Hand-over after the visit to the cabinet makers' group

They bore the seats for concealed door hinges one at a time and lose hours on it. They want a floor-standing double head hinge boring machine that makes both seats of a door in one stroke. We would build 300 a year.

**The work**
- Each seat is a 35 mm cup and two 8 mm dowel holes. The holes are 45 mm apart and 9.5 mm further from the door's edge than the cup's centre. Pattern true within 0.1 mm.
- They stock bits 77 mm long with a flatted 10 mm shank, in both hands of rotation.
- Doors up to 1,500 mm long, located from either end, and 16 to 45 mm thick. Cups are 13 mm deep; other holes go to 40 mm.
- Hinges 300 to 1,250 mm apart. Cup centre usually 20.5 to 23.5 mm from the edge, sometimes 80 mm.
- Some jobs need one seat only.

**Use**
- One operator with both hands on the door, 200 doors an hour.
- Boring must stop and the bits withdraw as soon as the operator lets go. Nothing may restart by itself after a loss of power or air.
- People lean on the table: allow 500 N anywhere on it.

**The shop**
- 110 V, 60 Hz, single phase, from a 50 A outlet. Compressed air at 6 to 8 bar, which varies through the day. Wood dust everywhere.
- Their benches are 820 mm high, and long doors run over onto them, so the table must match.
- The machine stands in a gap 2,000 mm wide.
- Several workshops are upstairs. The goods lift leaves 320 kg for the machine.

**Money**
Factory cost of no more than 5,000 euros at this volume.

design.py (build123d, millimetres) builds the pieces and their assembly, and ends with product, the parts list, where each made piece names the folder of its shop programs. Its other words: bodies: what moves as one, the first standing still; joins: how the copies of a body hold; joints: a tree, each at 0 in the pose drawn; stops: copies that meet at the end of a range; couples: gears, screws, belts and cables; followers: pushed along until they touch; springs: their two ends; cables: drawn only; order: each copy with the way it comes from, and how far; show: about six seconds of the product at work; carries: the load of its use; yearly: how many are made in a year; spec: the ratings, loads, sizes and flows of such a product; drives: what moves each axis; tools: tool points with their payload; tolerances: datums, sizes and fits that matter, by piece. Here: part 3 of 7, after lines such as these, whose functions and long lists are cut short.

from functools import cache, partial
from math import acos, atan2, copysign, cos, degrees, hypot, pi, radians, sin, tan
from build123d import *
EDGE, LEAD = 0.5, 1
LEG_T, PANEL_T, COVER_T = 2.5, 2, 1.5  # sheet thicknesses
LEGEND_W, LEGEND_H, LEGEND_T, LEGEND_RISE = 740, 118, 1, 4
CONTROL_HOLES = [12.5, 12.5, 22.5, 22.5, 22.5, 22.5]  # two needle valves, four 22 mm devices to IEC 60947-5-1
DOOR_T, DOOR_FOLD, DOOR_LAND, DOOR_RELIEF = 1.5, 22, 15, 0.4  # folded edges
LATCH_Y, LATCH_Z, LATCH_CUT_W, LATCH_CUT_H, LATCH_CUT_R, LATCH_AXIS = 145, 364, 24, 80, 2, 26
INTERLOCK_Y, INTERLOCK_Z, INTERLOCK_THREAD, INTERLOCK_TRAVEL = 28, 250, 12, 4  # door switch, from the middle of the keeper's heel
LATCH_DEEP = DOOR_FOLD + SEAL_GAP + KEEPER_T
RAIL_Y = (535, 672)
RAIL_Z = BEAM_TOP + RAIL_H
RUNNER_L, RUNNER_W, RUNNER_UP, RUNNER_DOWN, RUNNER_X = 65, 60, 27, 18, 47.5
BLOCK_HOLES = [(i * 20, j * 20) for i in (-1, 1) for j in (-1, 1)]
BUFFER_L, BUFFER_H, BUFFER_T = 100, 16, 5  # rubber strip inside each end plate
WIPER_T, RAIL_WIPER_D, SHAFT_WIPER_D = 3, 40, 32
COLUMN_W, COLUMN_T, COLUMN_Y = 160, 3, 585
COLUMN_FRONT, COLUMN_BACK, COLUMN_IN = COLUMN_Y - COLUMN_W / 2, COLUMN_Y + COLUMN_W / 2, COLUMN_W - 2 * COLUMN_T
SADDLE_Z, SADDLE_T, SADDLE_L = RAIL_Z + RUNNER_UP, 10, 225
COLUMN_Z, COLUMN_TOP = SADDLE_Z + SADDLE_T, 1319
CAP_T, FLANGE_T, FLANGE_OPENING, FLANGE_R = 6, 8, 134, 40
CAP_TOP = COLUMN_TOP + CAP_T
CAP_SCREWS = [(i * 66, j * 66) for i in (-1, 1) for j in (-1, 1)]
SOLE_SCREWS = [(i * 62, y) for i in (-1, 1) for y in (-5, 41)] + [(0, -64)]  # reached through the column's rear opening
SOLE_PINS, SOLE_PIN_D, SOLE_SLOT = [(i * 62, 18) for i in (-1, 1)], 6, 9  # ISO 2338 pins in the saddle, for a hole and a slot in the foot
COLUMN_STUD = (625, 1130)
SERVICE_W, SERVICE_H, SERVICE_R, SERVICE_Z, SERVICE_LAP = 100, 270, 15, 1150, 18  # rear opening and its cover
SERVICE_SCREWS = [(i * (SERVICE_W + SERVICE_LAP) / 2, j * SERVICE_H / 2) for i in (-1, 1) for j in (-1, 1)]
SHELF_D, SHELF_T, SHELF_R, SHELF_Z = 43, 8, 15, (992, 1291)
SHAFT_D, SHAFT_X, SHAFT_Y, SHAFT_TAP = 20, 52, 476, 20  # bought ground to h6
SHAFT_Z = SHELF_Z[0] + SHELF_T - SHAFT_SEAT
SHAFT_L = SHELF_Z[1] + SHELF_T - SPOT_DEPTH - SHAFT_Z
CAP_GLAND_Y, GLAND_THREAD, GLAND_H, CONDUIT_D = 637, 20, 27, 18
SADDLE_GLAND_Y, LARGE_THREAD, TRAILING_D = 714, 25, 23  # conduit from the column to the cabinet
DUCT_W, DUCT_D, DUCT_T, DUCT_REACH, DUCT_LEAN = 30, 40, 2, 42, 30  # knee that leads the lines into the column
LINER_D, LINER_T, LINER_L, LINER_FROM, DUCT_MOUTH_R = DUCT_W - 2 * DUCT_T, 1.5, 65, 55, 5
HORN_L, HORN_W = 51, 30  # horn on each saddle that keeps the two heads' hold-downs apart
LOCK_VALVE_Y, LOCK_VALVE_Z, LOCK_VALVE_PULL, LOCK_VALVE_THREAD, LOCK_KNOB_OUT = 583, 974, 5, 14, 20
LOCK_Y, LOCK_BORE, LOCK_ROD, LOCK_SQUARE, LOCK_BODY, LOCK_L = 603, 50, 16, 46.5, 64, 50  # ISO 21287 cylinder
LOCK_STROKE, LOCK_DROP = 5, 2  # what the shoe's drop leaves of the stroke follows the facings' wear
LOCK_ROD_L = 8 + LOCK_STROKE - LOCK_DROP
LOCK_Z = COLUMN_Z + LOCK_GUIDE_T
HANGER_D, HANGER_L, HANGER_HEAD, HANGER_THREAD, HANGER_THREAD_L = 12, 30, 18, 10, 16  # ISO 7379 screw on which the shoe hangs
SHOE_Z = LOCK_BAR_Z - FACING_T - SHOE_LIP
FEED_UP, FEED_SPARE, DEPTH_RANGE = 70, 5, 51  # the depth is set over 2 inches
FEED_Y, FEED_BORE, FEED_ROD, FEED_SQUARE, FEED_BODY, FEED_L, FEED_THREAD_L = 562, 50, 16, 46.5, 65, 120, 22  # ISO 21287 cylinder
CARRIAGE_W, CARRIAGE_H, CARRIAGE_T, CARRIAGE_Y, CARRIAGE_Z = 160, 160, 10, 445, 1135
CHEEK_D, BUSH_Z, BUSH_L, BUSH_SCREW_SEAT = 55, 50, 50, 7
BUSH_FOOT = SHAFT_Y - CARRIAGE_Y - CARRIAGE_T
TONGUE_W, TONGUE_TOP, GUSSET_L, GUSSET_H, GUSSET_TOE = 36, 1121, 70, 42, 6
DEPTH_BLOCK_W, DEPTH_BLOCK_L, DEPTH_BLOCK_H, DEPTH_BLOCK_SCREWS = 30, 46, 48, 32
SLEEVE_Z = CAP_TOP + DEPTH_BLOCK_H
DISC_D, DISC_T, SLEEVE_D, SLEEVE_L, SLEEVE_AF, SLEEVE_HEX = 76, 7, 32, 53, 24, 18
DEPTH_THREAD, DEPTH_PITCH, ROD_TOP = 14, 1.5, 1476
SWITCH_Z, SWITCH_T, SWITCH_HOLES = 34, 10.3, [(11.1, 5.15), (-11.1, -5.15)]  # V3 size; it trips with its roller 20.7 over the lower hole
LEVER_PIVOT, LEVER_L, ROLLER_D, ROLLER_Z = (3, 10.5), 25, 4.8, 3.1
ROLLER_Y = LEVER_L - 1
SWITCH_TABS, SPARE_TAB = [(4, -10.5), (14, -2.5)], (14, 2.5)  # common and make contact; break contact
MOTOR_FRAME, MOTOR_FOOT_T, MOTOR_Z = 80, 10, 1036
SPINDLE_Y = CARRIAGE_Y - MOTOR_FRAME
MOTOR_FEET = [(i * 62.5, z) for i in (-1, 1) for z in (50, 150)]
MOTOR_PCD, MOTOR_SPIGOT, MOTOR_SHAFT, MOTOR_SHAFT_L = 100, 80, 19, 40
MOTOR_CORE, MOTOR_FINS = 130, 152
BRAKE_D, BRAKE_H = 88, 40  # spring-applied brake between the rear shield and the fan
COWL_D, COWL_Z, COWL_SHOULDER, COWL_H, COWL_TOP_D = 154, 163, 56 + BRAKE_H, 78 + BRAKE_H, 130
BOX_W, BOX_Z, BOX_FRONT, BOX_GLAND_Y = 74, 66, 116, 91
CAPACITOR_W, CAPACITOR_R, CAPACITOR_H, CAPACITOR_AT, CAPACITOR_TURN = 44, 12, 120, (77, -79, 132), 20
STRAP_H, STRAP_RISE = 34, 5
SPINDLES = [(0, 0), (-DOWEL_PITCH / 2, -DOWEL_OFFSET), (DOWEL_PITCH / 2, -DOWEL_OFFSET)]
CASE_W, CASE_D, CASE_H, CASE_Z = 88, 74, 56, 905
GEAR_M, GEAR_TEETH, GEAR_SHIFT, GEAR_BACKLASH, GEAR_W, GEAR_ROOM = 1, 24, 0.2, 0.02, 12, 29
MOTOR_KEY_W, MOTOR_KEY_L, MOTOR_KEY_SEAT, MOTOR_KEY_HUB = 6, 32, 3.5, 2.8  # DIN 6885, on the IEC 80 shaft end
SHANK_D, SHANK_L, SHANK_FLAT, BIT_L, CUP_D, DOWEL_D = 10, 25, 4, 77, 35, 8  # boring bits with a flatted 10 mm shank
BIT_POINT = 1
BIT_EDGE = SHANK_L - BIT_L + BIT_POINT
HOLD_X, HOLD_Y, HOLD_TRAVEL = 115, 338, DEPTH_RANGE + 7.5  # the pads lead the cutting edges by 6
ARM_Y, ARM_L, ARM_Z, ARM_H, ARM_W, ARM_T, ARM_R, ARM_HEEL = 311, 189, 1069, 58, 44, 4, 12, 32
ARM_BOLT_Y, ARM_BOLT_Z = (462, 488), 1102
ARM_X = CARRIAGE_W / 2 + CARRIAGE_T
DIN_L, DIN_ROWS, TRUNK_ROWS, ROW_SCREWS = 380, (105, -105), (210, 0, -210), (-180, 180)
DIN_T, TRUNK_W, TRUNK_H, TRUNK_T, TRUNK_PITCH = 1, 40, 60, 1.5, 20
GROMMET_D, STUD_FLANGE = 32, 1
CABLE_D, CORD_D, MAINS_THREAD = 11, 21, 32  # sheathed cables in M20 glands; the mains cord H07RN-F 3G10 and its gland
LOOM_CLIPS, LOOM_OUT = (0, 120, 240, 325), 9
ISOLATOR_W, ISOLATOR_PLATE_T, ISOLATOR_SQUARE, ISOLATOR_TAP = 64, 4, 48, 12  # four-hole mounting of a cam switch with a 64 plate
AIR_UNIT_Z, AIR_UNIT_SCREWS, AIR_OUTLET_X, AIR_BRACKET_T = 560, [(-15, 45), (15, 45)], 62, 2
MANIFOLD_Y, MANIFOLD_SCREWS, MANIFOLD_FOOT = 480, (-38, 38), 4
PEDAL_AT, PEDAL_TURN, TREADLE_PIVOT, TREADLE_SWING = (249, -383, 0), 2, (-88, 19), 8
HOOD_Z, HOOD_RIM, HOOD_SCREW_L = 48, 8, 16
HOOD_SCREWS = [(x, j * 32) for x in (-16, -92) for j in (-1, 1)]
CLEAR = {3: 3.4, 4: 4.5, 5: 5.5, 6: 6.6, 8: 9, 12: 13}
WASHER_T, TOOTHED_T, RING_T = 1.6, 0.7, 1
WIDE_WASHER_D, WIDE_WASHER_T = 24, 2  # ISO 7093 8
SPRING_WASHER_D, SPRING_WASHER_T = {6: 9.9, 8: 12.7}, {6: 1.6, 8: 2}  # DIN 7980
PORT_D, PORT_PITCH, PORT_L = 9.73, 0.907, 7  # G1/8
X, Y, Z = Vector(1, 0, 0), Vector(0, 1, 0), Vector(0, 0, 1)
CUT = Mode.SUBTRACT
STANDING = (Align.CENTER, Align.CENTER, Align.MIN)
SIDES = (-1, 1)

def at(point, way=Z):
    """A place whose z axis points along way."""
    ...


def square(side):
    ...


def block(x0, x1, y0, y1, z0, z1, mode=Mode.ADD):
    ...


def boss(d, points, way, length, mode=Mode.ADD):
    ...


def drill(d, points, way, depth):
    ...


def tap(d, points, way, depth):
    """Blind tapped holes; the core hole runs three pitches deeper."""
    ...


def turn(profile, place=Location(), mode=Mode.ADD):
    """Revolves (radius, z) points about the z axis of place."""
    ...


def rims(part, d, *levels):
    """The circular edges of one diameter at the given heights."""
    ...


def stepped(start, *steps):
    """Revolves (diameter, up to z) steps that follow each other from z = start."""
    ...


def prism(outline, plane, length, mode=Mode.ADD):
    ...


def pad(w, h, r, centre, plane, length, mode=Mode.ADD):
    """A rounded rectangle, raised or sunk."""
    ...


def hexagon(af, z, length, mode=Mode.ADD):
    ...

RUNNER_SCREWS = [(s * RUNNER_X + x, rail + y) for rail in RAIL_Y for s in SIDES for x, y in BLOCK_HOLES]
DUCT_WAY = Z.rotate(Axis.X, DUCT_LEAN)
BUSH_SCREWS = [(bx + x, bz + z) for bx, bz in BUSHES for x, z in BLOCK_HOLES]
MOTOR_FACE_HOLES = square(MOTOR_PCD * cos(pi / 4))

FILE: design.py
def make_flush_nipple():
    """DIN 3405, M6."""
    with BuildPart() as p:
        boss(6, [(0, 0, 0)], -Z, 6)
        hexagon(7, 0, 3)
        turn([(0, -6), (1, -6), (1, 1.5), (2.5, 3), (0, 3)], mode=CUT)
    return p.part


def make_bush_block():
    """SC20UU: the shaft runs along z, the foot is toward -y."""
    half = [(27, -BUSH_FOOT), (27, -10), (25, -8), (25, 14), (14, 14), (9, 20)]
    with BuildPart() as p:
        prism(half + [(-x, y) for x, y in half[::-1]], Plane.XY.offset(-BUSH_L / 2), BUSH_L)
        drill(SHAFT_D + 0.04, [(0, 0, -BUSH_L / 2)], Z, BUSH_L)
        for s in SIDES:
            drill(SHAFT_WIPER_D, [(0, 0, s * BUSH_L / 2)], Z * -s, WIPER_T)
        drill(6, [(x, -BUSH_FOOT, z) for x, z in BLOCK_HOLES], Y, 14)
    return p.part


FEED_CAP = 14
FEED_PORTS = (-FEED_CAP / 2, FEED_CAP / 2 - FEED_L)
LOCK_CAP, LOCK_ROD_TAP = 14, HANGER_THREAD_L + 2
LOCK_PORTS, FITTING_L = [(-41, -13, LOCK_L - LOCK_CAP / 2), (-41, 13, LOCK_CAP / 2)], 18  # elbows of the releasing and the clamping chamber


def make_feed_cylinder():
    """Barrel and end caps with two G1/8 ports; the origin is its upper face."""
    with BuildPart() as p:
        pad(FEED_BODY, FEED_BODY, 8, (0, 0), Plane.XY, -FEED_L)
        drill(FEED_BORE, [(0, 0, -FEED_CAP)], -Z, FEED_L - 2 * FEED_CAP)
        drill(FEED_ROD + 0.04, [(0, 0, 0)], -Z, FEED_L)
        drill(PORT_D, [(0, FEED_BODY / 2, z) for z in FEED_PORTS], -Y, PORT_L + 1.5)
        drill(5, [(0, 15, z) for z in FEED_PORTS], Y, FEED_BODY)
        drill(4, [(0, 18, FEED_PORTS[0])], -Z, FEED_L - FEED_CAP)
        drill(8, [(x, y, 0) for x, y in square(FEED_SQUARE)], -Z, 16)
    return p.part


BANJO_OUT, SOCKET_L, SOCKET_PITCH = 12, 24, 13


def banjo(*sockets):
    """A G1/8 hollow bolt along y, with push-in sockets (x, way) for 6 mm tube."""
    boss(PORT_D, [(0, 0, 0)], -Y, PORT_L)
    boss(13, [(0, 0, 0)], Y, 2 * BANJO_OUT)
    for x, way in sockets:
        boss(11, [(x, BANJO_OUT, 0)], way, SOCKET_L)
    for x, way in sockets:
        drill(4, [(x, BANJO_OUT, 0)], way, SOCKET_L)
        drill(6, [Vector(x, BANJO_OUT) + way * SOCKET_L], -way, 15)
    drill(5, [(0, -PORT_L, 0)], Y, PORT_L + BANJO_OUT + 3)


def make_twin_elbow():
    """Feeds the upper chamber, and the pilot of the check valve."""
    with BuildPart() as p:
        block(-SOCKET_PITCH - 6, 0, BANJO_OUT - 6, BANJO_OUT + 6, -6, 6)
        banjo((0, -Z), (-SOCKET_PITCH, -Z))
        drill(4.5, [(0, BANJO_OUT, 0)], -X, SOCKET_PITCH + 3)
    return p.part


def make_pilot_check_valve():
    """Shuts the lower chamber unless the upper one is fed, so that the head stays up when the air fails."""
    with BuildPart() as p:
        banjo((0, -Z), (0, Z))
        boss(6, [(0, BANJO_OUT, 4)], Z, 4)  # pilot piston
    return p.part


ROD_SHOULDER = SLEEVE_Z + SLEEVE_L - DEPTH_RANGE + FEED_SPARE


def make_feed_rod():
    """Through rod and piston; the origin is the lower shoulder."""
    low, high = COLUMN_TOP - FEED_L + FEED_CAP + FEED_SPARE, COLUMN_TOP - FEED_CAP - FEED_UP
    with BuildPart() as p:
        boss(12, [(0, 0, 0)], -Z, FEED_THREAD_L)
        boss(FEED_ROD, [(0, 0, 0)], Z, ROD_SHOULDER - TONGUE_TOP)
        boss(DEPTH_THREAD, [(0, 0, 0)], Z, ROD_TOP - TONGUE_TOP)
        chamfer(p.edges().group_by(Axis.Z)[-1], 1)
        boss(FEED_BORE - 0.06, [(0, 0, low - TONGUE_TOP)], Z, high - low)
    return p.part


def make_lock_cylinder():
    with BuildPart() as p:
        pad(LOCK_BODY, LOCK_BODY, 6, (0, 0), Plane.XY, LOCK_L)
        boss(10, [(x - 6, y, z) for x, y, z in LOCK_PORTS], X, 20)
        boss(9, LOCK_PORTS, Z, FITTING_L)
        drill(LOCK_BORE, [(0, 0, LOCK_CAP)], Z, LOCK_L - 2 * LOCK_CAP)
        drill(LOCK_ROD + 0.04, [(0, 0, 0)], Z, LOCK_CAP)
        drill(4, LOCK_PORTS, Z, FITTING_L)
        drill(4.5, [(x - 3, y, z) for x, y, z in LOCK_PORTS], X, 32)
        for (_, y, z), way in zip(LOCK_PORTS, (-Z, Z)):
            drill(4, [(-15, y, z)], way, 8)
        drill(8, square(LOCK_SQUARE), Z, 16)
    return p.part


def make_lock_rod():
    with BuildPart() as p:
        stepped(-LOCK_ROD_L, (LOCK_ROD, LOCK_CAP + LOCK_DROP), (LOCK_BORE - 0.06, LOCK_L - LOCK_CAP - LOCK_STROKE + LOCK_DROP))
        drill(HANGER_THREAD, [(0, 0, -LOCK_ROD_L)], Z, LOCK_ROD_TAP)
    return p.part


LOCK_WAYS = [-28 + k * LOCK_VALVE_PULL for k in (2, 1, 0, -1, -2)]  # along the spool: vent, release, supply, clamp, vent
LOCK_SOCKETS = [(x, 23, z) for x, z in zip((-11, 0, 11), LOCK_WAYS[1:4])]


def make_lock_valve():
    """Panel valve with three sockets on top and two vents below; z = 0 bears on the inside of the wall."""
    with BuildPart() as p:
        block(-17, 17, -11, 11, -55, 0)
        boss(LOCK_VALVE_THREAD, [(0, 0, 0)], Z, 14)
        boss(9, LOCK_SOCKETS, -Y, 12)
        drill(8.04, [(0, 0, 14)], -Z, 69)
        drill(4, LOCK_SOCKETS, -Y, 14)
        drill(3, LOCK_SOCKETS, -Y, 25)
        for (x, _, z), s in zip(LOCK_SOCKETS[::2], SIDES):
            drill(2.8, [(0, 0, z)], X * s, abs(x))
        drill(3, [(0, 0, z) for z in LOCK_WAYS[::4]], -Y, 11)
    return p.part


def make_lock_valve_spool():
    grooves = [LOCK_WAYS[2] + (2 * k - 0.5) * LOCK_VALVE_PULL for k in (-1, 0, 1)]
    with BuildPart() as p:
        stepped(-49, *[step for z in grooves for step in ((8, z - 4), (3, z + 4))], (8, LOCK_KNOB_OUT), (6, LOCK_KNOB_OUT + 8))
    return p.part


def make_lock_valve_nut():
    with BuildPart() as p:
        turn([(7, 0), (11.5, 0), (11.5, 1.5), (7, 1.5)])
        hexagon(17, 1.5, 8)
        drill(LOCK_VALVE_THREAD, [(0, 0, 0)], Z, 10)
    return p.part


def make_lock_knob():
    with BuildPart() as p:
        turn([(0, 0), (6, 0), (6, 7), (11, 11), (11, 16), (9, 18), (0, 19)])
        drill(6, [(0, 0, 0)], Z, 10)
    return p.part


NEEDLE_PITCH, NEEDLE_PORT, NEEDLE_SEAT = 0.5, 28, -18


def make_speed_valve():
    """One-way needle valve; z = 0 bears on the back of the console."""
    with BuildPart() as p:
        block(-14, 14, -9, 9, -28, 0)
        boss(14, [(-NEEDLE_PORT, 0, NEEDLE_SEAT)], X, 2 * NEEDLE_PORT)
        boss(12, [(0, 0, 0)], Z, 10)
        drill(5, [(-NEEDLE_PORT, 0, NEEDLE_SEAT)], X, 2 * NEEDLE_PORT)
        drill(6, [(0, 0, 10)], -Z, 28)
    return p.part


def make_speed_needle():
    with BuildPart() as p:
        turn([(0, NEEDLE_SEAT), (1, NEEDLE_SEAT), (3, -12), (3, 13), (4.5, 13), (4.5, 18.5), (4, 19), (0, 19)])
    return p.part


VALVE_X, VALVE_PITCH, VALVE_TOP, VALVE_END, COIL_Z, COIL_PLUG = 12, 9, 75, 36, 43, 45
SPOOL_D, SPOOL_LAND = 12, 4
SUPPLY_X, SUPPLY_Z, EXHAUST_X, EXHAUST_Z, BRANCH_X, BRANCH_Y = -32, 19, 54, 10.5, 22, 44
SPOOL_END = 2.5 * VALVE_PITCH + SPOOL_LAND / 2
SENSOR_PORT, SENSOR_PLUG = (0, 30, SUPPLY_Z), (0, 58, 24)
DOWN_PORTS, REGULATOR_L, THROTTLE_L = [(s * VALVE_X, VALVE_PITCH, VALVE_TOP) for s in SIDES], 40, 36

def make_valve_manifold():
    """Two 5/2 valves on a base with a supply gallery, two silenced exhaust galleries, and a branch for each lock and the pressure switch."""
    valves, exhausts = [s * VALVE_X for s in SIDES], [2 * s * VALVE_PITCH for s in SIDES]
    outlets, branches = [(x, s * VALVE_PITCH, VALVE_TOP) for x in valves for s in SIDES], [(s * BRANCH_X, BRANCH_Y, SUPPLY_Z) for s in SIDES]
    with BuildPart() as p:
        block(-45, 45, -30, 30, 0, MANIFOLD_FOOT)
        block(-30, 30, -30, 30, MANIFOLD_FOOT, 26)
        boss(13, [(-30, 0, SUPPLY_Z)], -X, 2)
        boss(9, branches, -Y, 14)
        boss(12, [(30, y, EXHAUST_Z) for y in exhausts], X, 24)
        for x in valves:
            block(x - 11, x + 11, -VALVE_END, VALVE_END, 26, 60)
        boss(13, outlets, -Z, VALVE_TOP - 60)
        boss(8, [(x, -VALVE_END, COIL_Z) for x in valves], -Y, 30)
        drill(CLEAR[5], [(x, 0, 0) for x in MANIFOLD_SCREWS], Z, MANIFOLD_FOOT)
        drill(SPOOL_D + 0.04, [(x, -SPOOL_END, COIL_Z) for x in valves], Y, 2 * SPOOL_END)
        drill(6, [(SUPPLY_X, 0, SUPPLY_Z)], X, 58)
        drill(6, [(EXHAUST_X, y, EXHAUST_Z) for y in exhausts], -X, 72)
        drill(4, branches, -Y, BRANCH_Y)
        drill(4, [SENSOR_PORT], -Y, SENSOR_PORT[1])
        drill(PORT_D, [SENSOR_PORT], -Y, PORT_L + 1.5)
        drill(4, outlets, -Z, VALVE_TOP - COIL_Z)
        drill(PORT_D, DOWN_PORTS, -Z, PORT_L + 1.5)
        drill(4.5, [(x, 0, SUPPLY_Z) for x in valves], Z, COIL_Z - SUPPLY_Z)
        drill(4.5, [(x, y, EXHAUST_Z) for x in valves for y in exhausts], Z, COIL_Z - EXHAUST_Z)
    return p.part


def make_valve_spool():
    """Three lands."""
    lands = [(0, 2 * k * VALVE_PITCH - SPOOL_END, 0) for k in range(3)]
    with BuildPart() as p:
        boss(4, lands[:1], Y, 4 * VALVE_PITCH)
        boss(SPOOL_D, lands, Y, SPOOL_LAND)
    return p.part


def make_feed_regulator():
    """Set and sealed by its maker, it limits the upper chamber's pressure; a check valve in it lets the air back."""
    with BuildPart() as p:
        with BuildSketch(Plane.XZ):
            RegularPolygon(8.5, 6, major_radius=False)
        extrude(amount=-REGULATOR_L)
        boss(PORT_D, [(0, 0, 0)], -Y, PORT_L)
        drill(PORT_D, [(0, REGULATOR_L, 0)], -Y, PORT_L + 1.5)
        drill(4, [(0, -PORT_L, 0)], Y, PORT_L + REGULATOR_L)
    return p.part


def make_return_throttle():
    """Lets air freely to the upper chamber and meters it out, so that the rising head meets the cylinder's cap with under 0.5 J."""
    with BuildPart() as p:
        with BuildSketch(Plane.XZ):
            RegularPolygon(6.5, 6, major_radius=False)
        extrude(amount=-6)
        boss(PORT_D, [(0, 0, 0)], -Y, PORT_L)
        boss(12, [(0, 0, 0)], Y, THROTTLE_L)
        boss(8, [(0, THROTTLE_L / 2, 0)], -Z, 15)
        drill(4, [(0, -PORT_L, 0)], Y, PORT_L + THROTTLE_L)
    return p.part


def make_pressure_switch():
    """G1/8 stem, diaphragm case and plug, along y."""
    _, plug, outlet = SENSOR_PLUG
    with BuildPart() as p:
        with BuildSketch(Plane.XZ.offset(-10)):
            RegularPolygon(12, 6, major_radius=False)
        extrude(amount=-12)
        boss(PORT_D, [(0, 0, 0)], -Y, PORT_L)
        boss(13, [(0, 0, 0)], Y, 10)
        boss(23, [(0, 22, 0)], Y, plug - 22)
        block(-10, 10, plug - 12, plug + 12, -12, 12)
        boss(12, [(0, plug, 0)], Z, outlet)
        drill(4, [(0, -PORT_L, 0)], Y, PORT_L + 10)
    return p.part


def make_valve_coil():
    with BuildPart() as p:
        block(-11, 11, -34, 0, -15, 15)
        block(-10, 10, -31, -3, 15, COIL_PLUG)
        drill(8, [(0, 0, 0)], -Y, 32)
    return p.part


AIR_AXIS, AIR_INLET_X, DUMP_X, DUMP_D, SOFT_START_X = 24, -78, -54, 14, 42


def make_air_service_unit():
    """Dump valve, filter regulator with gauge, and lubricator on a bracket; y = 0 is the wall."""
    inlet = [(AIR_INLET_X, AIR_AXIS, 0)]
    with BuildPart() as p:
        boss(34, [(s * 21, AIR_AXIS, -15) for s in SIDES], -Z, 70)
        fillet(p.edges().group_by(Axis.Z)[0], 10)
        block(-25, 25, 0, AIR_BRACKET_T, -15, 55)
        block(-42, SOFT_START_X, AIR_BRACKET_T, 44, -15, 15)
        block(AIR_INLET_X, -42, AIR_AXIS - 15, AIR_AXIS + 15, -15, 15)
        boss(9, [(-21, AIR_AXIS, -85)], -Z, 12)
        boss(26, [(-21, AIR_AXIS, 15)], Z, 22)
        boss(14, [(21, AIR_AXIS, 15)], Z, 16)
        boss(38, [(-21, 44, 0)], Y, 14)
        drill(CLEAR[5], [(x, 0, z) for x, z in AIR_UNIT_SCREWS], Y, AIR_BRACKET_T)
        drill(13.16, inlet, X, 13)  # G1/4 port
        drill(6.5, inlet, X, SOFT_START_X - AIR_INLET_X)
        drill(DUMP_D + 0.04, [(DUMP_X, AIR_AXIS, 15)], -Z, 24)
        drill(5, [(DUMP_X, AIR_AXIS, 0)], Y, 15)
    return p.part


def make_soft_start_valve():
    """Last module of the service unit: it fills the machine through a needle up to half pressure. Its outlet points at the wall."""
    outlet = [(AIR_OUTLET_X, AIR_AXIS, 0)]
    with BuildPart() as p:
        block(SOFT_START_X, -AIR_INLET_X, AIR_AXIS - 12, AIR_AXIS + 15, -15, 15)
        boss(13, outlet, -Y, FITTING_L)
        boss(8, outlet, Z, 23)
        drill(6.5, [(SOFT_START_X, AIR_AXIS, 0)], X, AIR_OUTLET_X - SOFT_START_X + 4)
        drill(6, outlet, -Y, FITTING_L)
    return p.part


def make_dump_valve_knob():
    """A plug with a tee port: a quarter turn shuts the supply and vents the machine. The wing takes a padlock."""
    with BuildPart() as p:
        stepped(-9, (DUMP_D, 15), (22, 20))
        pad(30, 7, 3, (0, 0), Plane.XY.offset(20), 13)
        drill(6.5, [(-DUMP_D / 2, 0, 0)], X, DUMP_D)
        drill(5, [(0, 0, 0)], -Y, DUMP_D / 2)
        drill(6, [(-8, -4, 27)], Y, 8)
    return p.part


# ---------------------------------------------------------------- bought: motor and bits
MOTOR_TERMINALS = [(x, -BOX_GLAND_Y, BOX_Z - 10) for x in (-10, 0, 10)]
CAPACITOR_INLET, BOARD_W = (12 - BOX_FRONT, BOX_Z - 18), 32
BOX_GLAND_TOP = BOX_Z + BOX_W / 2 + 28


def make_motor():
    """Finned frame with feet, flange shield, brake, rating plate and terminal box; z = 0 is the flange face, the feet are toward +y."""
    core, fins, foot, shield = MOTOR_CORE / 2, MOTOR_FINS / 2, MOTOR_FRAME, 22
    with BuildPart() as p:
        with BuildSketch(Plane.XY.offset(shield)):
            Circle(core)
            with PolarLocations(core, 39, start_angle=156, angular_range=228, endpoint=True):
                Rectangle(2 * (fins - core) - 0.1, 2.4)
        extrude(amount=COWL_Z - shield)
        turn([(0, -3), (MOTOR_SPIGOT / 2 - 0.01, -3), (MOTOR_SPIGOT / 2 - 0.01, 0), (core, 0), (core + 2, 12), (fins - 4, 12), (fins - 3, shield),
              (0, shield)])
        boss(13, [(x, y, 11) for x, y in square(101)], Z, 16)
        boss(COWL_D - 2, [(0, 0, COWL_Z)], Z, 14)
        boss(BRAKE_D, [(0, 0, COWL_Z + 14)], Z, BRAKE_H)
        drill(8, [(BRAKE_D / 2 + 1, 0, COWL_Z + 14 + BRAKE_H / 2)], -X, 13)  # socket for the release rod
        boss(30, [(0, 0, COWL_Z)], Z, 55 + BRAKE_H)
        with Locations((0, 0, COWL_Z + 25 + BRAKE_H)), PolarLocations(0, 4, angular_range=180):
            Box(COWL_TOP_D, 2, 28, align=STANDING)
        for s in SIDES:
            prism([(s * 30, 55), (s * 42, 48), (s * 50, foot - MOTOR_FOOT_T), (s * 76, foot - MOTOR_FOOT_T), (s * 76, foot), (s * 38, foot)],
                  Plane.XY.offset(36), COWL_Z - 36)
        drill(10, [(x, foot, z) for x, z in MOTOR_FEET], -Y, MOTOR_FOOT_T)
        with BuildSketch(Plane.XY.offset(BOX_Z + BOX_W / 2 + 3)):
            Circle(fins + 0.5)
            Circle(fins - 1, mode=CUT)
            Polygon((0, 0), (-36, -100), (36, -100), align=None, mode=Mode.INTERSECT)
        extrude(amount=54)
        for rivet in (-Y.rotate(Axis.Z, 17 * s) for s in SIDES):
            boss(3.5, [rivet * fins + Z * (BOX_Z + BOX_W / 2 + up) for up in (7, 53)], rivet, 1.5)
        pad(BOX_W - 4, BOX_W - 4, 5, (0, BOX_Z), Plane.XZ.offset(50), 24)
        pad(BOX_W, BOX_W, 5, (0, BOX_Z), Plane.XZ.offset(72), 6)
        with BuildSketch(Plane.XZ.offset(78)), Locations((0, BOX_Z)):
            Rectangle(BOX_W - 1, BOX_W - 1)
            with Locations(*square(BOX_W - 1)):
                Circle(9.5, mode=CUT)
        extrude(amount=BOX_FRONT - 78)
        chamfer(p.faces().sort_by(Axis.Y)[0].edges(), 1.5)
        boss(6, [(x, -78, BOX_Z + z) for x, z in square(BOX_W - 9)], -Y, 2.5)
        gland = Pos(0, -BOX_GLAND_Y, BOX_Z + BOX_W / 2 - 1)
        turn([(0, 0), (12.5, 0), (12.5, 5), (10, 5), (10, 8), (11.5, 8), (11.5, 24), (8, 29), (0, 29)], gland)
        with BuildSketch(Plane(gland).offset(9)):
            RegularPolygon(14, 6)
        extrude(amount=12)
        pad(BOX_W - 18, BOX_W - 18, 5, (0, BOX_Z), Plane.XZ.offset(76), BOX_FRONT - 79, CUT)
        block(-BOARD_W / 2, BOARD_W / 2, -76, 7 - BOX_FRONT, BOX_Z - 24, BOX_Z - 10)
        drill(5, MOTOR_TERMINALS, -Z, 3)
        drill(CABLE_D, [(0, -BOX_GLAND_Y, BOX_Z)], Z, BOX_W - 8)
        for s in SIDES:
            drill(9, [(s * 20, *CAPACITOR_INLET)], X * s, 20)
        drill(MOTOR_SHAFT + 1.04, [(0, 0, -3)], Z, COWL_Z)
        drill(67.6, [(0, 0, 39)], Z, 97)
        drill(6, [(x, y, 0) for x, y in MOTOR_FACE_HOLES], Z, 12)
    return p.part


def make_motor_shaft():
    with BuildPart() as p:
        turn([(0, -MOTOR_SHAFT_L), (MOTOR_SHAFT / 2 - 1, -MOTOR_SHAFT_L), (MOTOR_SHAFT / 2 - 0.01, 1 - MOTOR_SHAFT_L), (MOTOR_SHAFT / 2 - 0.01, 0),
              (10, 0), (10, COWL_Z - 3.05), (0, COWL_Z - 3.05)])
        boss(67, [(0, 0, 40)], Z, 95)
        with BuildSketch(Plane.YZ.offset(MOTOR_SHAFT / 2 - MOTOR_KEY_SEAT)), Locations((0, -MOTOR_SHAFT_L / 2)):
            SlotOverall(MOTOR_KEY_L, MOTOR_KEY_W, rotation=90)
        extrude(amount=MOTOR_KEY_W, mode=CUT)
    return p.part


def make_motor_cowl():
    r, top = COWL_D / 2, COWL_TOP_D / 2
    with BuildPart() as p:
        turn([(0, 0), (r, 0), (r, COWL_SHOULDER), (top, COWL_H), (0, COWL_H)])
        fillet(p.edges().filter_by(GeomType.CIRCLE).sort_by(Axis.Z)[1:], 5)
        turn([(0, 0), (r - 1, 0), (r - 1, COWL_SHOULDER - 0.5), (top - 0.5, COWL_H - 3), (top - 4, COWL_H - 1), (0, COWL_H - 1)], mode=CUT)
        drill(9, [(r + 1, 0, 14 + BRAKE_H / 2)], -X, 4)  # lets the brake's release rod in
        with Locations(*[(11 * i, 11 * j, COWL_H) for i in range(-5, 6) for j in range(-5, 6) if 1 < hypot(i, j) < 4.6]):
            Box(8, 8, 4, mode=CUT)
        for angle in (0, 120, 240):
            turn([(0, -0.5), (4, -0.5), (4, 1.5), (2.5, 3), (0, 3)], Rot(0, 0, angle) * at((0, -r, 6), -Y))
    return p.part


def make_motor_capacitor():
    with BuildPart() as p:
        pad(CAPACITOR_W, CAPACITOR_W, CAPACITOR_R, (0, 0), Plane.XY.offset(-CAPACITOR_H / 2), CAPACITOR_H)
        fillet(p.edges().group_by(Axis.Z)[0] + p.edges().group_by(Axis.Z)[-1], 3)
    return p.part


def make_capacitor_strap():
    """A band round the capacitor with a foot that two screws hold on the fins; the origin is on the motor's axis."""
    x, y, _ = CAPACITOR_AT
    fins, seat = MOTOR_FINS / 2, Pos(x, y) * Rot(0, 0, CAPACITOR_TURN)
    with BuildPart() as p:
        with BuildSketch():
            Circle(fins + 1.2)
            Circle(fins - 0.04, mode=CUT)
            Polygon((0, 0), (40, -100), (x + 8, y), align=None, mode=Mode.INTERSECT)
            with PolarLocations(fins + 8, 1, start_angle=degrees(atan2(y, x))):
                Rectangle(15, 2.4)
            with Locations(seat):
                RectangleRounded(CAPACITOR_W + 2, CAPACITOR_W + 2, CAPACITOR_R + 1)
                RectangleRounded(CAPACITOR_W, CAPACITOR_W, CAPACITOR_R, mode=CUT)
        extrude(amount=STRAP_H / 2, both=True)
        with Locations(seat * Pos(-12, -CAPACITOR_W / 2)):
            Box(14, 16, 11, mode=CUT)
        for s in SIDES:
            turn([(0, 0.5), (3.5, 0.5), (3.5, 2.5), (2, 3.7), (0, 3.7)], Rot(0, 0, 26) * at((0, -fins, s * STRAP_H / 4), -Y))
    return p.part


def shank():
    """The flatted shank, from z = 0 at the chuck's mouth; its end is tapped for the length screw."""
    boss(SHANK_D - 0.02, [(0, 0, 0)], Z, SHANK_L)
    block(SHANK_FLAT, SHANK_D, -SHANK_D, SHANK_D, 2, SHANK_L, CUT)
    tap(5, [(0, 0, SHANK_L)], -Z, 10)


def make_cup_bit():
    """Right-hand: two raked, bevelled cutters with rim spurs, which lead clockwise seen from the shank, and a centre point."""
    r, edge = CUP_D / 2, BIT_EDGE
    with BuildPart() as p:
        turn([(0, edge), (r - 2, edge), (r, edge - BIT_POINT / 2), (r, edge + 9), (6, edge + 12), (0, edge + 12)])
        for half in (Location(), Rot(0, 0, 180)):
            prism([(-r, edge - 2), (-r, edge + 13), (3, edge + 13), (0, edge), (0, edge - 2)], Plane(half * Plane.YZ.location), r + 1, CUT)
            prism([(4, edge - 2), (r, edge - 2), (r, edge + 4), (0, edge)], Plane(half * Plane.YZ.location), r - 2, CUT)
        turn([(0, edge - BIT_POINT), (1.5, edge + 1), (6.5, edge + 5), (6.5, -3), (4.5, 0), (0, 0)])
        shank()
    return p.part


def make_dowel_bit():
    """Left-hand twist, with a brad point."""
    r, edge = DOWEL_D / 2, BIT_EDGE
    with BuildSketch(Plane.XY.offset(edge)) as fluted:
        Circle(r)
        with Locations((0, r), (0, -r)):
            Circle(2.6, mode=CUT)
    with BuildPart() as p:
        add(Solid.extrude_linear_with_rotation(fluted.sketch.face(), (0, 0, edge), (0, 0, -edge), -330))
        turn([(0, edge - BIT_POINT), (1.2, edge), (0, edge)])
        shank()
    return p.part


# ---------------------------------------------------------------- bought: controls and electrics
def make_depth_switch():
    """Miniature snap switch; x = 0 lies on the depth block, the tabs point to the rear."""
    (y, z), (common_y, common_z), blade = LEVER_PIVOT, SWITCH_TABS[0], (-SWITCH_T / 2 - 2.35, -SWITCH_T / 2 + 2.35)
    with BuildPart() as p:
        pad(28, 16, 2, (0, 0), Plane.YZ, -SWITCH_T)
        block(-SWITCH_T + 1, -1, y - 2, y + 2, 8, z + 2)
        block(-SWITCH_T + 2.9, -2.9, y - 2, y + 2, 8, z + 2, CUT)
        drill(1.66, [(-1, y, z)], -X, SWITCH_T - 2)
        block(*blade, common_y - 0.8, common_y, common_z - 0.4, 0)
        for u, v in SWITCH_TABS + [SPARE_TAB]:
            block(*blade, u, u + 8, v - 0.4, v + 0.4)
        drill(3.1, [(0, u, v) for u, v in SWITCH_HOLES], -X, SWITCH_T)
    return p.part


RECEPTACLE_L, RECEPTACLE_GRIP = 20, 10


def make_switch_receptacle():
    with BuildPart() as p:
        pad(7.5, 4, 1.2, (0, 0), Plane.XZ, -10)
        boss(5, [(0, 10, 0)], Y, RECEPTACLE_L - 10)
        block(-2.35, 2.35, 0, 8, -0.38, 0.38, CUT)
        drill(2, [(0, RECEPTACLE_L, 0)], -Y, RECEPTACLE_GRIP)
    return p.part


def make_depth_switch_lever():
    """The origin is on its pivot."""
    with BuildPart() as p:
        boss(1.6, [(-4, 0, 0)], X, 8)
        block(-2.2, 2.2, -LEVER_L, 0, -0.3, 0.3)
        block(-2.2, 2.2, -LEVER_L, 2 - LEVER_L, 0, ROLLER_Z)
        boss(ROLLER_D, [(-2.4, -ROLLER_Y, ROLLER_Z)], X, 4.8)
    return p.part


BARREL_22 = 16


def bezel(d, high):
    """Front ring and M22 barrel of a 22 mm device; z = 0 bears on the panel."""
    turn([(0, -BARREL_22), (11, -BARREL_22), (11, 0), (d / 2, 0), (d / 2, high - 2), (d / 2 - 2, high), (0, high)])


def make_device_bezel():
    with BuildPart() as p:
        bezel(30, 11)
        block(-1.5, 1.5, 0, 12.6, -2.8, 0)  # lug for the key notch
        drill(12.06, [(0, 0, 11)], -Z, 22)
    return p.part


def make_selector_knob():
    with BuildPart() as p:
        prism([(11, 14), (10, 28), (-22, 28), (-23, 21), (-11, 19), (-11, 14)], Plane.YZ.offset(-4), 8)
        fillet(p.edges().group_by(Axis.Z)[-1], 1.5)
        turn([(0, -11), (6, -11), (6, 11), (12.5, 11), (12, 17), (0, 17)])
    return p.part


STOP_PUSH = 4


def make_emergency_stop_button():
    with BuildPart() as p:
        turn([(0, STOP_PUSH - 11), (6, STOP_PUSH - 11), (6, 11 + STOP_PUSH), (14, 11 + STOP_PUSH), (14, 18), (20, 19), (20, 26), (17, 29), (0, 30.5)])
    return p.part


BLOCK_DEEP, ISOLATOR_DEEP, LAMP_SCREWS = 45, 60, [(-5, 0), (5, 0)]
STOP_SCREWS, ISOLATOR_SCREWS = square(15), square(27)
SELECTOR_SCREWS = {f"{contact} {end}": (x, y) for contact, x in (("work", -9), ("off", 0), ("calibration", 9))
                   for end, y in (("in", 12), ("out", -12))}


def make_pilot_lamp():
    """LED indicator with a threaded neck for its lens, and two screw terminals in its back."""
    back = BLOCK_DEEP + PANEL_T + LEGEND_T
    with BuildPart() as p:
        bezel(30, 8)
        boss(20, [(0, 0, 13)], -Z, back + 13)
        drill(6, [(x, y, -back) for x, y in LAMP_SCREWS], Z, 3)
    return p.part


def make_pilot_lamp_lens():
    with BuildPart() as p:
        stepped(8, (28, 13), (25, 19))
        fillet(rims(p, 28, 13) + rims(p, 25, 19), 1.2)
        drill(20, [(0, 0, 8)], Z, 9)
    return p.part


def make_contact_block(terminals):
    """Screws onto the barrel of a 22 mm device and clamps the panel; its terminals are on its back."""
    with BuildPart() as p:
        boss(29, [(0, 0, 0)], -Z, 8)
        pad(30, 40, 2, (0, 0), Plane.XY.offset(-8), 8 - BLOCK_DEEP)
        drill(22, [(0, 0, 0)], -Z, BARREL_22 + 2)
        drill(6, [(x, y, -BLOCK_DEEP) for x, y in terminals], Z, 3)
    return p.part


INTERLOCK_L, INTERLOCK_SCREWS = 36, square(10)


def make_door_switch():
    """z = 0 bears on the back of the keeper; its terminals are on its back."""
    with BuildPart() as p:
        pad(20, 30, 2, (0, 0), Plane.XY, -INTERLOCK_L)
        boss(INTERLOCK_THREAD, [(0, 0, 0)], Z, 16)
        drill(7.06, [(0, 0, 16)], -Z, 28)
        drill(5, [(x, y, -INTERLOCK_L) for x, y in INTERLOCK_SCREWS], Z, 3)
    return p.part


def make_door_switch_plunger():
    with BuildPart() as p:
        stepped(-10, (7, LATCH_DEEP - DOOR_T))
        fillet(p.edges().group_by(Axis.Z)[-1], 2)
    return p.part


def make_isolator_bezel():
    with BuildPart() as p:
        bezel(44, 11)
        pad(ISOLATOR_W, ISOLATOR_W, 5, (0, 0), Plane.XY, ISOLATOR_PLATE_T)
        drill(12.06, [(0, 0, 11)], -Z, 22)
        drill(CLEAR[4], square(ISOLATOR_SQUARE), Z, ISOLATOR_PLATE_T)
    return p.part


def make_isolator_switch():
    """Four screws through the handle's plate and the leg's back draw it against the sheet; its terminals are on its back."""
    with BuildPart() as p:
        pad(ISOLATOR_W, ISOLATOR_W, 2, (0, 0), Plane.XY, -ISOLATOR_DEEP)
        drill(CONTROL_HOLES[-1], [(0, 0, 0)], -Z, BARREL_22)
        drill(4, square(ISOLATOR_SQUARE), -Z, ISOLATOR_TAP)
        drill(6, [(x, y, -ISOLATOR_DEEP) for x, y in ISOLATOR_SCREWS], Z, 3)
    return p.part


def make_din_rail():
    """EN 60715, 35 x 7.5."""
    half = [(12.5, DIN_T), (12.5, 7.5), (17.5, 7.5), (17.5, 6.5), (13.5, 6.5), (13.5, 0)]
    with BuildPart() as p:
        prism(half + [(-y, z) for y, z in half[::-1]], Plane.YZ.offset(-DIN_L / 2), DIN_L)
        drill(CLEAR[5], [(x, 0, 0) for x in ROW_SCREWS], Z, DIN_T)
    return p.part


def make_wiring_duct():
    with BuildPart() as p:
        Box(DIN_L, TRUNK_W, TRUNK_H, align=STANDING)
        block(-DIN_L / 2, DIN_L / 2, TRUNK_T - TRUNK_W / 2, TRUNK_W / 2 - TRUNK_T, TRUNK_T, TRUNK_H, CUT)
        for s in SIDES:
            block(-DIN_L / 2, DIN_L / 2, s * (TRUNK_W / 2 - 0.6), s * TRUNK_W, TRUNK_H - 7, TRUNK_H - 4, CUT)
        with Locations((0, 0, 10)), GridLocations(TRUNK_PITCH, 0, DIN_L // TRUNK_PITCH - 1, 1):
            Box(8, TRUNK_W + 2, TRUNK_H, align=STANDING, mode=CUT)
        drill(CLEAR[5], [(x, 0, 0) for x in ROW_SCREWS], Z, TRUNK_T)
    return p.part


def make_duct_lid():
    half = [(TRUNK_W / 2 + y, z) for y, z in [(0.05, 0), (0.05, -4.05), (-0.5, -4.05), (0.3, -6.5), (1.2, -6.5), (1.2, 1.2)]]
    with BuildPart() as p:
        prism(half + [(-y, z) for y, z in half[::-1]], Plane.YZ.offset(-DIN_L / 2), DIN_L)
    return p.part


def make_loom_clip():
    """Self-adhesive foot and an eye along x."""
    with BuildPart() as p:
        pad(20, 26, 3, (0, 0), Plane.XY, 2)
        boss(16, [(-4, 0, LOOM_OUT)], X, 8)
        drill(13, [(-4, 0, LOOM_OUT)], X, 8)
    return p.part


HANDS = ("left", "right")
CHANNELS = ("channel 1", "channel 2")
HEAD_WAYS = ("enabled", "work", "pedal", "down", "valve", "depth", "0 V")
STRIP_WAYS = [*[f"{loop} {end}" for loop in (*CHANNELS, "start") for end in ("out", "back")], *[f"{loop} air" for loop in CHANNELS], "24 V", "0 V",
              *[f"{hand} {way}" for hand in HANDS for way in HEAD_WAYS],
              *[f"{hand} motor {pole}" for hand in HANDS for pole in "LN"]]

# Rail devices: width, height, depth, poles, row, places along the rail
DEVICES = {
    "Breaker": (36, 84, 76, ["L", "N"], 0, [160]),
    "Control breaker": (18, 84, 76, ["L"], 0, [130]),
    "Motor breaker": (18, 84, 76, ["L"], 0, [110, 90]),
    "Contactor": (45, 80, 92, ["L", "N", "feed", "mirror", "coil"], 0, [55, 5]),
    "Control supply": (40, 90, 104, ["L and 24 V", "N and 0 V", "earth"], 0, [-44]),
    "Safety relay": (45, 86, 96, ["supply", *HANDS, *CHANNELS, "start"], 0, [-92]),
    "Return timer": (18, 84, 66, ["break", "make", "coil"], 0, [-148, -168]),
    "Overload relay": (45, 70, 88, ["L", "N", "trip"], 1, [95, 45]),
    "Terminal strip": (174, 46, 48, STRIP_WAYS, 1, [-85]),
    "Earth terminal": (36, 56, 52, ["left", "right", "door", "stud"], 1, [150]),
}
TERMINAL_STEP, TERMINAL_IN = 0.65, 6


def make_rail_device(name):
    """A stepped case with a row of terminals on each shoulder, and two clips that hook under the rail's lips."""
    w, h, deep, poles, _, _ = DEVICES[name]
    with BuildPart() as p:
        block(-w / 2, w / 2, -h / 2, h / 2, 7.5, TERMINAL_STEP * deep)
        block(-w / 2, w / 2, 2 * TERMINAL_IN - h / 2, h / 2 - 2 * TERMINAL_IN, 7.5, deep)
        for s in SIDES:
            prism([(s * y, z) for y, z in [(17.55, 7.5), (17.55, 6.45), (16.9, 6.45), (18, 3.5), (19.5, 3.5), (19.5, 7.5)]],
                  Plane.YZ.offset(-w / 2), w)
            drill(4.5, [((k + 0.5) * w / len(poles) - w / 2, s * (h / 2 - TERMINAL_IN), TERMINAL_STEP * deep) for k in range(len(poles))], -Z, 3)
    return p.part


GLAND_STUB, GLAND_SEAT = 10, 5


def make_gland(size=GLAND_THREAD, conduit=CONDUIT_D, lip=1):
    """A conduit ends on the lip; without one, the gland seals and grips a cable that runs through."""
    r = size / 2
    with BuildPart() as p:
        turn([(0, -GLAND_STUB), (r, -GLAND_STUB), (r, 0), (r + 1.5, 0), (r + 1.5, GLAND_H - 3), (r + 0.5, GLAND_H), (0, GLAND_H)])
        hexagon(size + 4, 0, GLAND_SEAT)
        hexagon(size + 4, 9, 12)
        drill(conduit - 2 * lip, [(0, 0, -GLAND_STUB)], Z, GLAND_H + GLAND_STUB)
        drill(conduit, [(0, 0, GLAND_SEAT)], Z, GLAND_H)
    return p.part


def make_grommet():
    r = GROMMET_D / 2
    with BuildPart() as p:
        turn([(r - 4, -2), (r + 1, -2), (r + 1.5, 0), (r, 0), (r, LEG_T), (r + 1.5, LEG_T), (r + 1, LEG_T + 2), (r - 4, LEG_T + 2)])
    return p.part


def make_mains_plug():
    with BuildPart() as p:
        turn([(0, 0), (12, 0), (14, 25), (28, 40), (28, 80), (0, 80)])
        for s in SIDES:
            block(s * 10, s * 12.5, -12, 0, 80, 108)
        boss(6.5, [(0, 14, 80)], Z, 32)
    return p.part


def make_latch_body():
    """Flush escutcheon and cup; z = 0 is the door's face, y is up."""
    w = LATCH_CUT_W / 2 - 0.1
    with BuildPart() as p:
        pad(31, 90, 7, (0, 0), Plane.XY, 2)
        pad(2 * w, LATCH_CUT_H - 0.2, LATCH_CUT_R, (0, 0), Plane.XY, 0.1 - LATCH_DEEP)
        for s in SIDES:
            prism([(s * w, -DOOR_T), (s * (w + 0.6), -DOOR_T), (s * w, -7)], Plane.XZ.offset(-20), 40)
        drill(12.1, [(0, LATCH_AXIS, 2)], -Z, LATCH_DEEP + 2)
    return p.part


CAM_T, CAM_RAMP = 3, 2.3


def make_latch_handle():
    with BuildPart() as p:
        pad(20, 74, 6, (0, -LATCH_AXIS), Plane.XY.offset(2), 3)
        boss(12, [(0, 0, 2)], -Z, LATCH_DEEP + 2)
        block(-4, 4, -4, 4, -LATCH_DEEP - CAM_T, -LATCH_DEEP)
        drill(5, [(0, 0, -LATCH_DEEP - CAM_T)], Z, 12)
    return p.part


def make_latch_cam():
    """Ramps on its tip and flanks draw the door onto its seal."""
    with BuildPart() as p:
        pad(56, 18, 5, (-18, 0), Plane.XY, -CAM_T)
        block(-4.02, 4.02, -4.02, 4.02, -CAM_T, 0, CUT)
        prism([(-37, 0), (-46, 0), (-46, -CAM_RAMP)], Plane.XZ.offset(-9), 18, CUT)
        for s in SIDES:
            prism([(s * 2, 0), (s * 9, 0), (s * 9, -CAM_RAMP)], Plane.YZ.offset(-46), 30, CUT)
    return p.part


PEDAL_GLAND = (23, 19)


def make_pedal_base():
    """Sole and switch box; the origin is under the middle of the rear edge, the foot enters from -x."""
    x, z = TREADLE_PIVOT
    with BuildPart() as p:
        pad(196, 92, 7, (-98, 0), Plane.XY, 6)
        pad(82, 76, 5, (-147, 0), Plane.XY.offset(3), 3, CUT)
        with BuildSketch(Plane.XY.offset(6)), Locations((-55, 0)):
            RectangleRounded(92, 76, 7)
        extrude(amount=HOOD_Z - 6, taper=2)
        block(x + 18, x + 26, -43, 43, 6, z - 8)  # rest for the treadle's arms
        tap(4, [(u, v, HOOD_Z) for u, v in HOOD_SCREWS], -Z, 10)
        boss(34, [(-14, 0, PEDAL_GLAND[1])], X, PEDAL_GLAND[0] - GLAND_H + 14)
        drill(GLAND_THREAD, [(PEDAL_GLAND[0] - GLAND_H, 0, PEDAL_GLAND[1])], -X, 14)
        drill(6.1, [(x, -46, z)], Y, 92)
        drill(4.5, [(-6, s * 40, 0) for s in SIDES], Z, 6)
    return p.part


def make_pedal_hood():
    """Lid of the switch box, drawn out into a guard over the treadle."""
    seats = [(x, y, HOOD_Z + HOOD_RIM) for x, y in HOOD_SCREWS]
    with BuildPart() as p:
        prism([(-9, 54), (-13, 72), (-96, 104), (-203, 117), (-205, 95), (-120, 78), (-101, 54)], Plane.XZ.offset(-39), 78)
        fillet(p.edges().filter_by(lambda e: e.center().Z > 100 or e.center().X > -60 and e.center().Z > 60), 3)
        prism([(-104, 50), (-104, 101), (-210, 114), (-210, 50)], Plane.XZ.offset(-35.5), 71, CUT)
        pad(98, 84, 9, (-54, 0), Plane.XY.offset(HOOD_Z), HOOD_RIM)
        for (x, y, z), rearward in zip(seats, (5, 5, 0, 0)):
            pad(14 + 2 * rearward, 24, 6, (x + rearward, y + copysign(5, y)), Plane.XY.offset(z), 60, CUT)
        drill(CLEAR[4], seats, -Z, HOOD_RIM)
    return p.part


def make_pedal_treadle():
    """Ribbed tread with two side arms; the origin is on its pivot."""
    with BuildPart() as p:
        prism([(-22, 8), (-22, 13), (-108, 26), (-108, 21)], Plane.XZ.offset(-42), 84)
        for k in range(8):
            boss(4, [(-102 + 10 * k, -36, 26 - (6 + 10 * k) * 13 / 86)], Y, 72)
        for offset in (-42, 38):
            prism([(26, -8), (26, 8), (0, 10), (-22, 13), (-108, 26), (-108, 17), (-22, 0), (-6, -8)], Plane.XZ.offset(offset), 4)
        for s in SIDES:
            boss(15, [(0, s * 42, 0)], Y * s, 3)
            boss(6, [(0, s * 41.5, 0)], Z, 13)
        boss(6, [(0, -46, 0)], Y, 92)
    return p.part


# ---------------------------------------------------------------- places
# Screws: standard, diameter, length
SCREWS = {
    "Rear cover screw": ("ISO7380", 5, 8), "Plate screw": ("ISO7380", 6, 12), "DIN rail screw": ("ISO7380", 5, 8), "Duct screw": ("ISO7380", 5, 8),
    "Manifold screw": ("ISO7380", 5, 10), "Air unit screw": ("ISO7380", 5, 8), "Latch cam screw": ("ISO7380", 5, 8),
    "Gland plate screw": ("ISO7380", 5, 8), "Frame bolt": ("ISO4017", 8, 20), "Isolator screw": ("ISO7045", 4, 16),
    "Worktop screw": ("ISO10642", 6, 25), "Rail screw": ("ISO4762", 6, 14), "Rail end bolt": ("ISO4017", 8, 16),
    "Fence bracket screw": ("ISO4762", 6, 16), "Fence screw": ("ISO4762", 6, 16), "Finger pivot screw": ("ISO4762", 6, 20),
    "Pedal hood screw": ("ISO7045", 4, HOOD_SCREW_L), "Lock bar screw": ("ISO10642", 6, 30),
    "Rail block screw": ("ISO4762", 8, 20), "Column screw": ("ISO4762", 8, 20), "Lock cylinder screw": ("ISO4762", 8, 35),
    "Column cover screw": ("ISO7380", 5, 8),
    "Cap screw": ("ISO4017", 8, 16), "Shaft screw": ("ISO4017", 8, 20), "Feed cylinder screw": ("ISO4762", 8, 20),
    "Depth block screw": ("ISO10642", 5, 16), "Depth switch screw": ("ISO7045", 3, 16), "Bush block screw": ("ISO4762", 6, 16),
    "Motor bolt": ("ISO4017", 8, 20), "Hold down bracket bolt": ("ISO4017", 8, 16), "Hold down screw": ("ISO4762", 8, 20),
    "Nose screw": ("ISO10642", 6, 16), "Pinch screw": ("ISO4762", 6, 25), "Collar screw": ("ISO4762", 5, 20), "Gear cover screw": ("ISO4762", 5, 16),
    "Bit length screw": ("ISO7380", 5, 8), "Hub screw": ("ISO7380", 4, 8),
}

CENTRE_TOOTH = -100
SPINDLE_TURNS = [CENTRE_TOOTH] + [
    -75 + (2 * degrees(atan2(y, x)) - CENTRE_TOOTH + 180 / GEAR_TEETH) % (360 / GEAR_TEETH) for x, y in SPINDLES[1:]]
CASE = Pos(0, SPINDLE_Y, CASE_Z)
MOTOR = Pos(0, SPINDLE_Y, MOTOR_Z)
AXES = [CASE * Pos(x, y) * Rot(0, 0, a) for (x, y), a in zip(SPINDLES, SPINDLE_TURNS)]
ROTOR = Pos(0, SPINDLE_Y, 0) * Rot(0, 0, CENTRE_TOOTH)
SWITCH = Pos(-DEPTH_BLOCK_W / 2, FEED_Y, CAP_TOP + SWITCH_Z)
LOCK_VALVE = at((COLUMN_W / 2 - COLUMN_T, LOCK_VALVE_Y, LOCK_VALVE_Z), X)
MOTOR_SIDES = [Rot(0, 180, 0), Location()]
CAPACITOR_SEAT = Pos(*CAPACITOR_AT[:2]) * Rot(0, 0, CAPACITOR_TURN)
MOTOR_BOLTS = [at((x, CARRIAGE_Y - MOTOR_FOOT_T, MOTOR_Z + z), -Y) for x, z in MOTOR_FEET]
ARM_BOLTS = [at((s * (ARM_X + ARM_T), y, ARM_BOLT_Z), X * s) for s in SIDES for y in ARM_BOLT_Y]
BUSH_SEATS = [at((x, CARRIAGE_Y + BUSH_SCREW_SEAT, CARRIAGE_Z + z), -Y) for x, z in BUSH_SCREWS]
FEED_SEATS = [Pos(x, FEED_Y + y, CAP_TOP) for x, y in square(FEED_SQUARE)]
KNEE = at((0, COLUMN_BACK + DUCT_REACH, COLUMN_Z), DUCT_WAY)
RUNNERS = [Pos(s * RUNNER_X, y, RAIL_Z) * Rot(0, 0, a) for y, a in zip(RAIL_Y, (180, 0)) for s in SIDES]
SOLE_SEATS = [Pos(x, COLUMN_Y + y, COLUMN_Z + FLANGE_T) for x, y in SOLE_SCREWS]
SHAFT_TOPS = [Pos(s * SHAFT_X, SHAFT_Y, SHAFT_Z + SHAFT_L) for s in SIDES]
ON_WASHER, ON_WIDE_WASHER, ON_SPRING_WASHER, ON_TOOTHED = [Pos(0, 0, t) for t in (WASHER_T, WIDE_WASHER_T, SPRING_WASHER_T[8], TOOTHED_T)]
COLUMN_BOND = at((-COLUMN_IN / 2, *COLUMN_STUD), X)
COLUMN_EARTH = COLUMN_BOND * Pos(0, 0, STUD_FLANGE) * ON_TOOTHED

TWO_LUGS = [Rot(0, 0, -90), Pos(0, 0, RING_T) * Rot(0, 0, 90)]


def hold_downs(z):
    return [Pos(s * HOLD_X, HOLD_Y, z) for s in SIDES]


def on_spindles(lower, upper):
    """Places under the gears of all three spindles, then over those of the dowel spindles."""
    return [a * Pos(0, 0, lower) for a in AXES] + [a * Pos(0, 0, upper) for a in AXES[1:]]


# One head, about its own middle plane
HEAD = {
    "Column base": [Pos(0, COLUMN_Y, SADDLE_Z)],
    "Head buffer": [Pos(COLUMN_W / 2 + HORN_L + BUFFER_T, COLUMN_FRONT + SADDLE_L - HORN_W / 2, SADDLE_Z + SADDLE_T / 2)],
    "Column shell": [Pos(0, COLUMN_Y, COLUMN_Z)],
    "Column foot": [Pos(0, COLUMN_Y, COLUMN_Z)],
    "Column lock washer": SOLE_SEATS,
    "Column screw": [b * ON_SPRING_WASHER for b in SOLE_SEATS],
    "Column pin": [Pos(x, COLUMN_Y + y, SADDLE_Z + LEAD) for x, y in SOLE_PINS],
    "Column earth stud": [COLUMN_BOND],
    "Column earth lock washer": [COLUMN_BOND * Pos(0, 0, STUD_FLANGE)],
    "Column earth lug": [COLUMN_EARTH * TWO_LUGS[0]],
    "Column earth nut": [COLUMN_EARTH * Pos(0, 0, RING_T)],
    "Column back": [Pos(0, COLUMN_BACK, COLUMN_Z)],
    "Column duct": [Pos(0, COLUMN_BACK, COLUMN_Z)],
    "Duct liner": [KNEE * Pos(0, 0, LINER_FROM)],
    "Column flange": [Pos(0, COLUMN_Y, COLUMN_TOP)],
    "Shaft shelf": [Pos(0, COLUMN_FRONT, SHELF_Z[0])],
    "Upper shaft shelf": [Pos(0, COLUMN_FRONT, SHELF_Z[1])],
    "Column cover": [Pos(0, COLUMN_BACK, SERVICE_Z)],
    "Column cover nut": [at((x, COLUMN_BACK - COLUMN_T, SERVICE_Z + z), -Y) for x, z in SERVICE_SCREWS],
    "Column cover screw": [at((x, COLUMN_BACK + COVER_T, SERVICE_Z + z), Y) for x, z in SERVICE_SCREWS],
    "Column cap": [Pos(0, COLUMN_Y, COLUMN_TOP)],
    "Cap screw": [Pos(x, COLUMN_Y + y, CAP_TOP) for x, y in CAP_SCREWS],
    "Cap gland": [Pos(0, CAP_GLAND_Y, CAP_TOP)],
    "Column gland": [at((0, SADDLE_GLAND_Y, SADDLE_Z), -Z)],
    "Rail block": RUNNERS,
    "Rail wiper": [b * Pos(s * (RUNNER_L - WIPER_T) / 2, 0, 0) for b in RUNNERS for s in SIDES],
    "Rail block nipple": [b * at((0, RUNNER_W / 2, 0), Y) for b in RUNNERS],
    "Rail block screw": [Pos(x, y, COLUMN_Z) for x, y in RUNNER_SCREWS],
    "Lock cylinder": [Pos(0, LOCK_Y, LOCK_Z)],
    "Lock guide": [Pos(0, LOCK_Y, COLUMN_Z) * Rot(0, 0, -90)],
    "Lock rod": [Pos(0, LOCK_Y, LOCK_Z)],
    "Lock shoe": [Pos(0, LOCK_Y, SHOE_Z)],
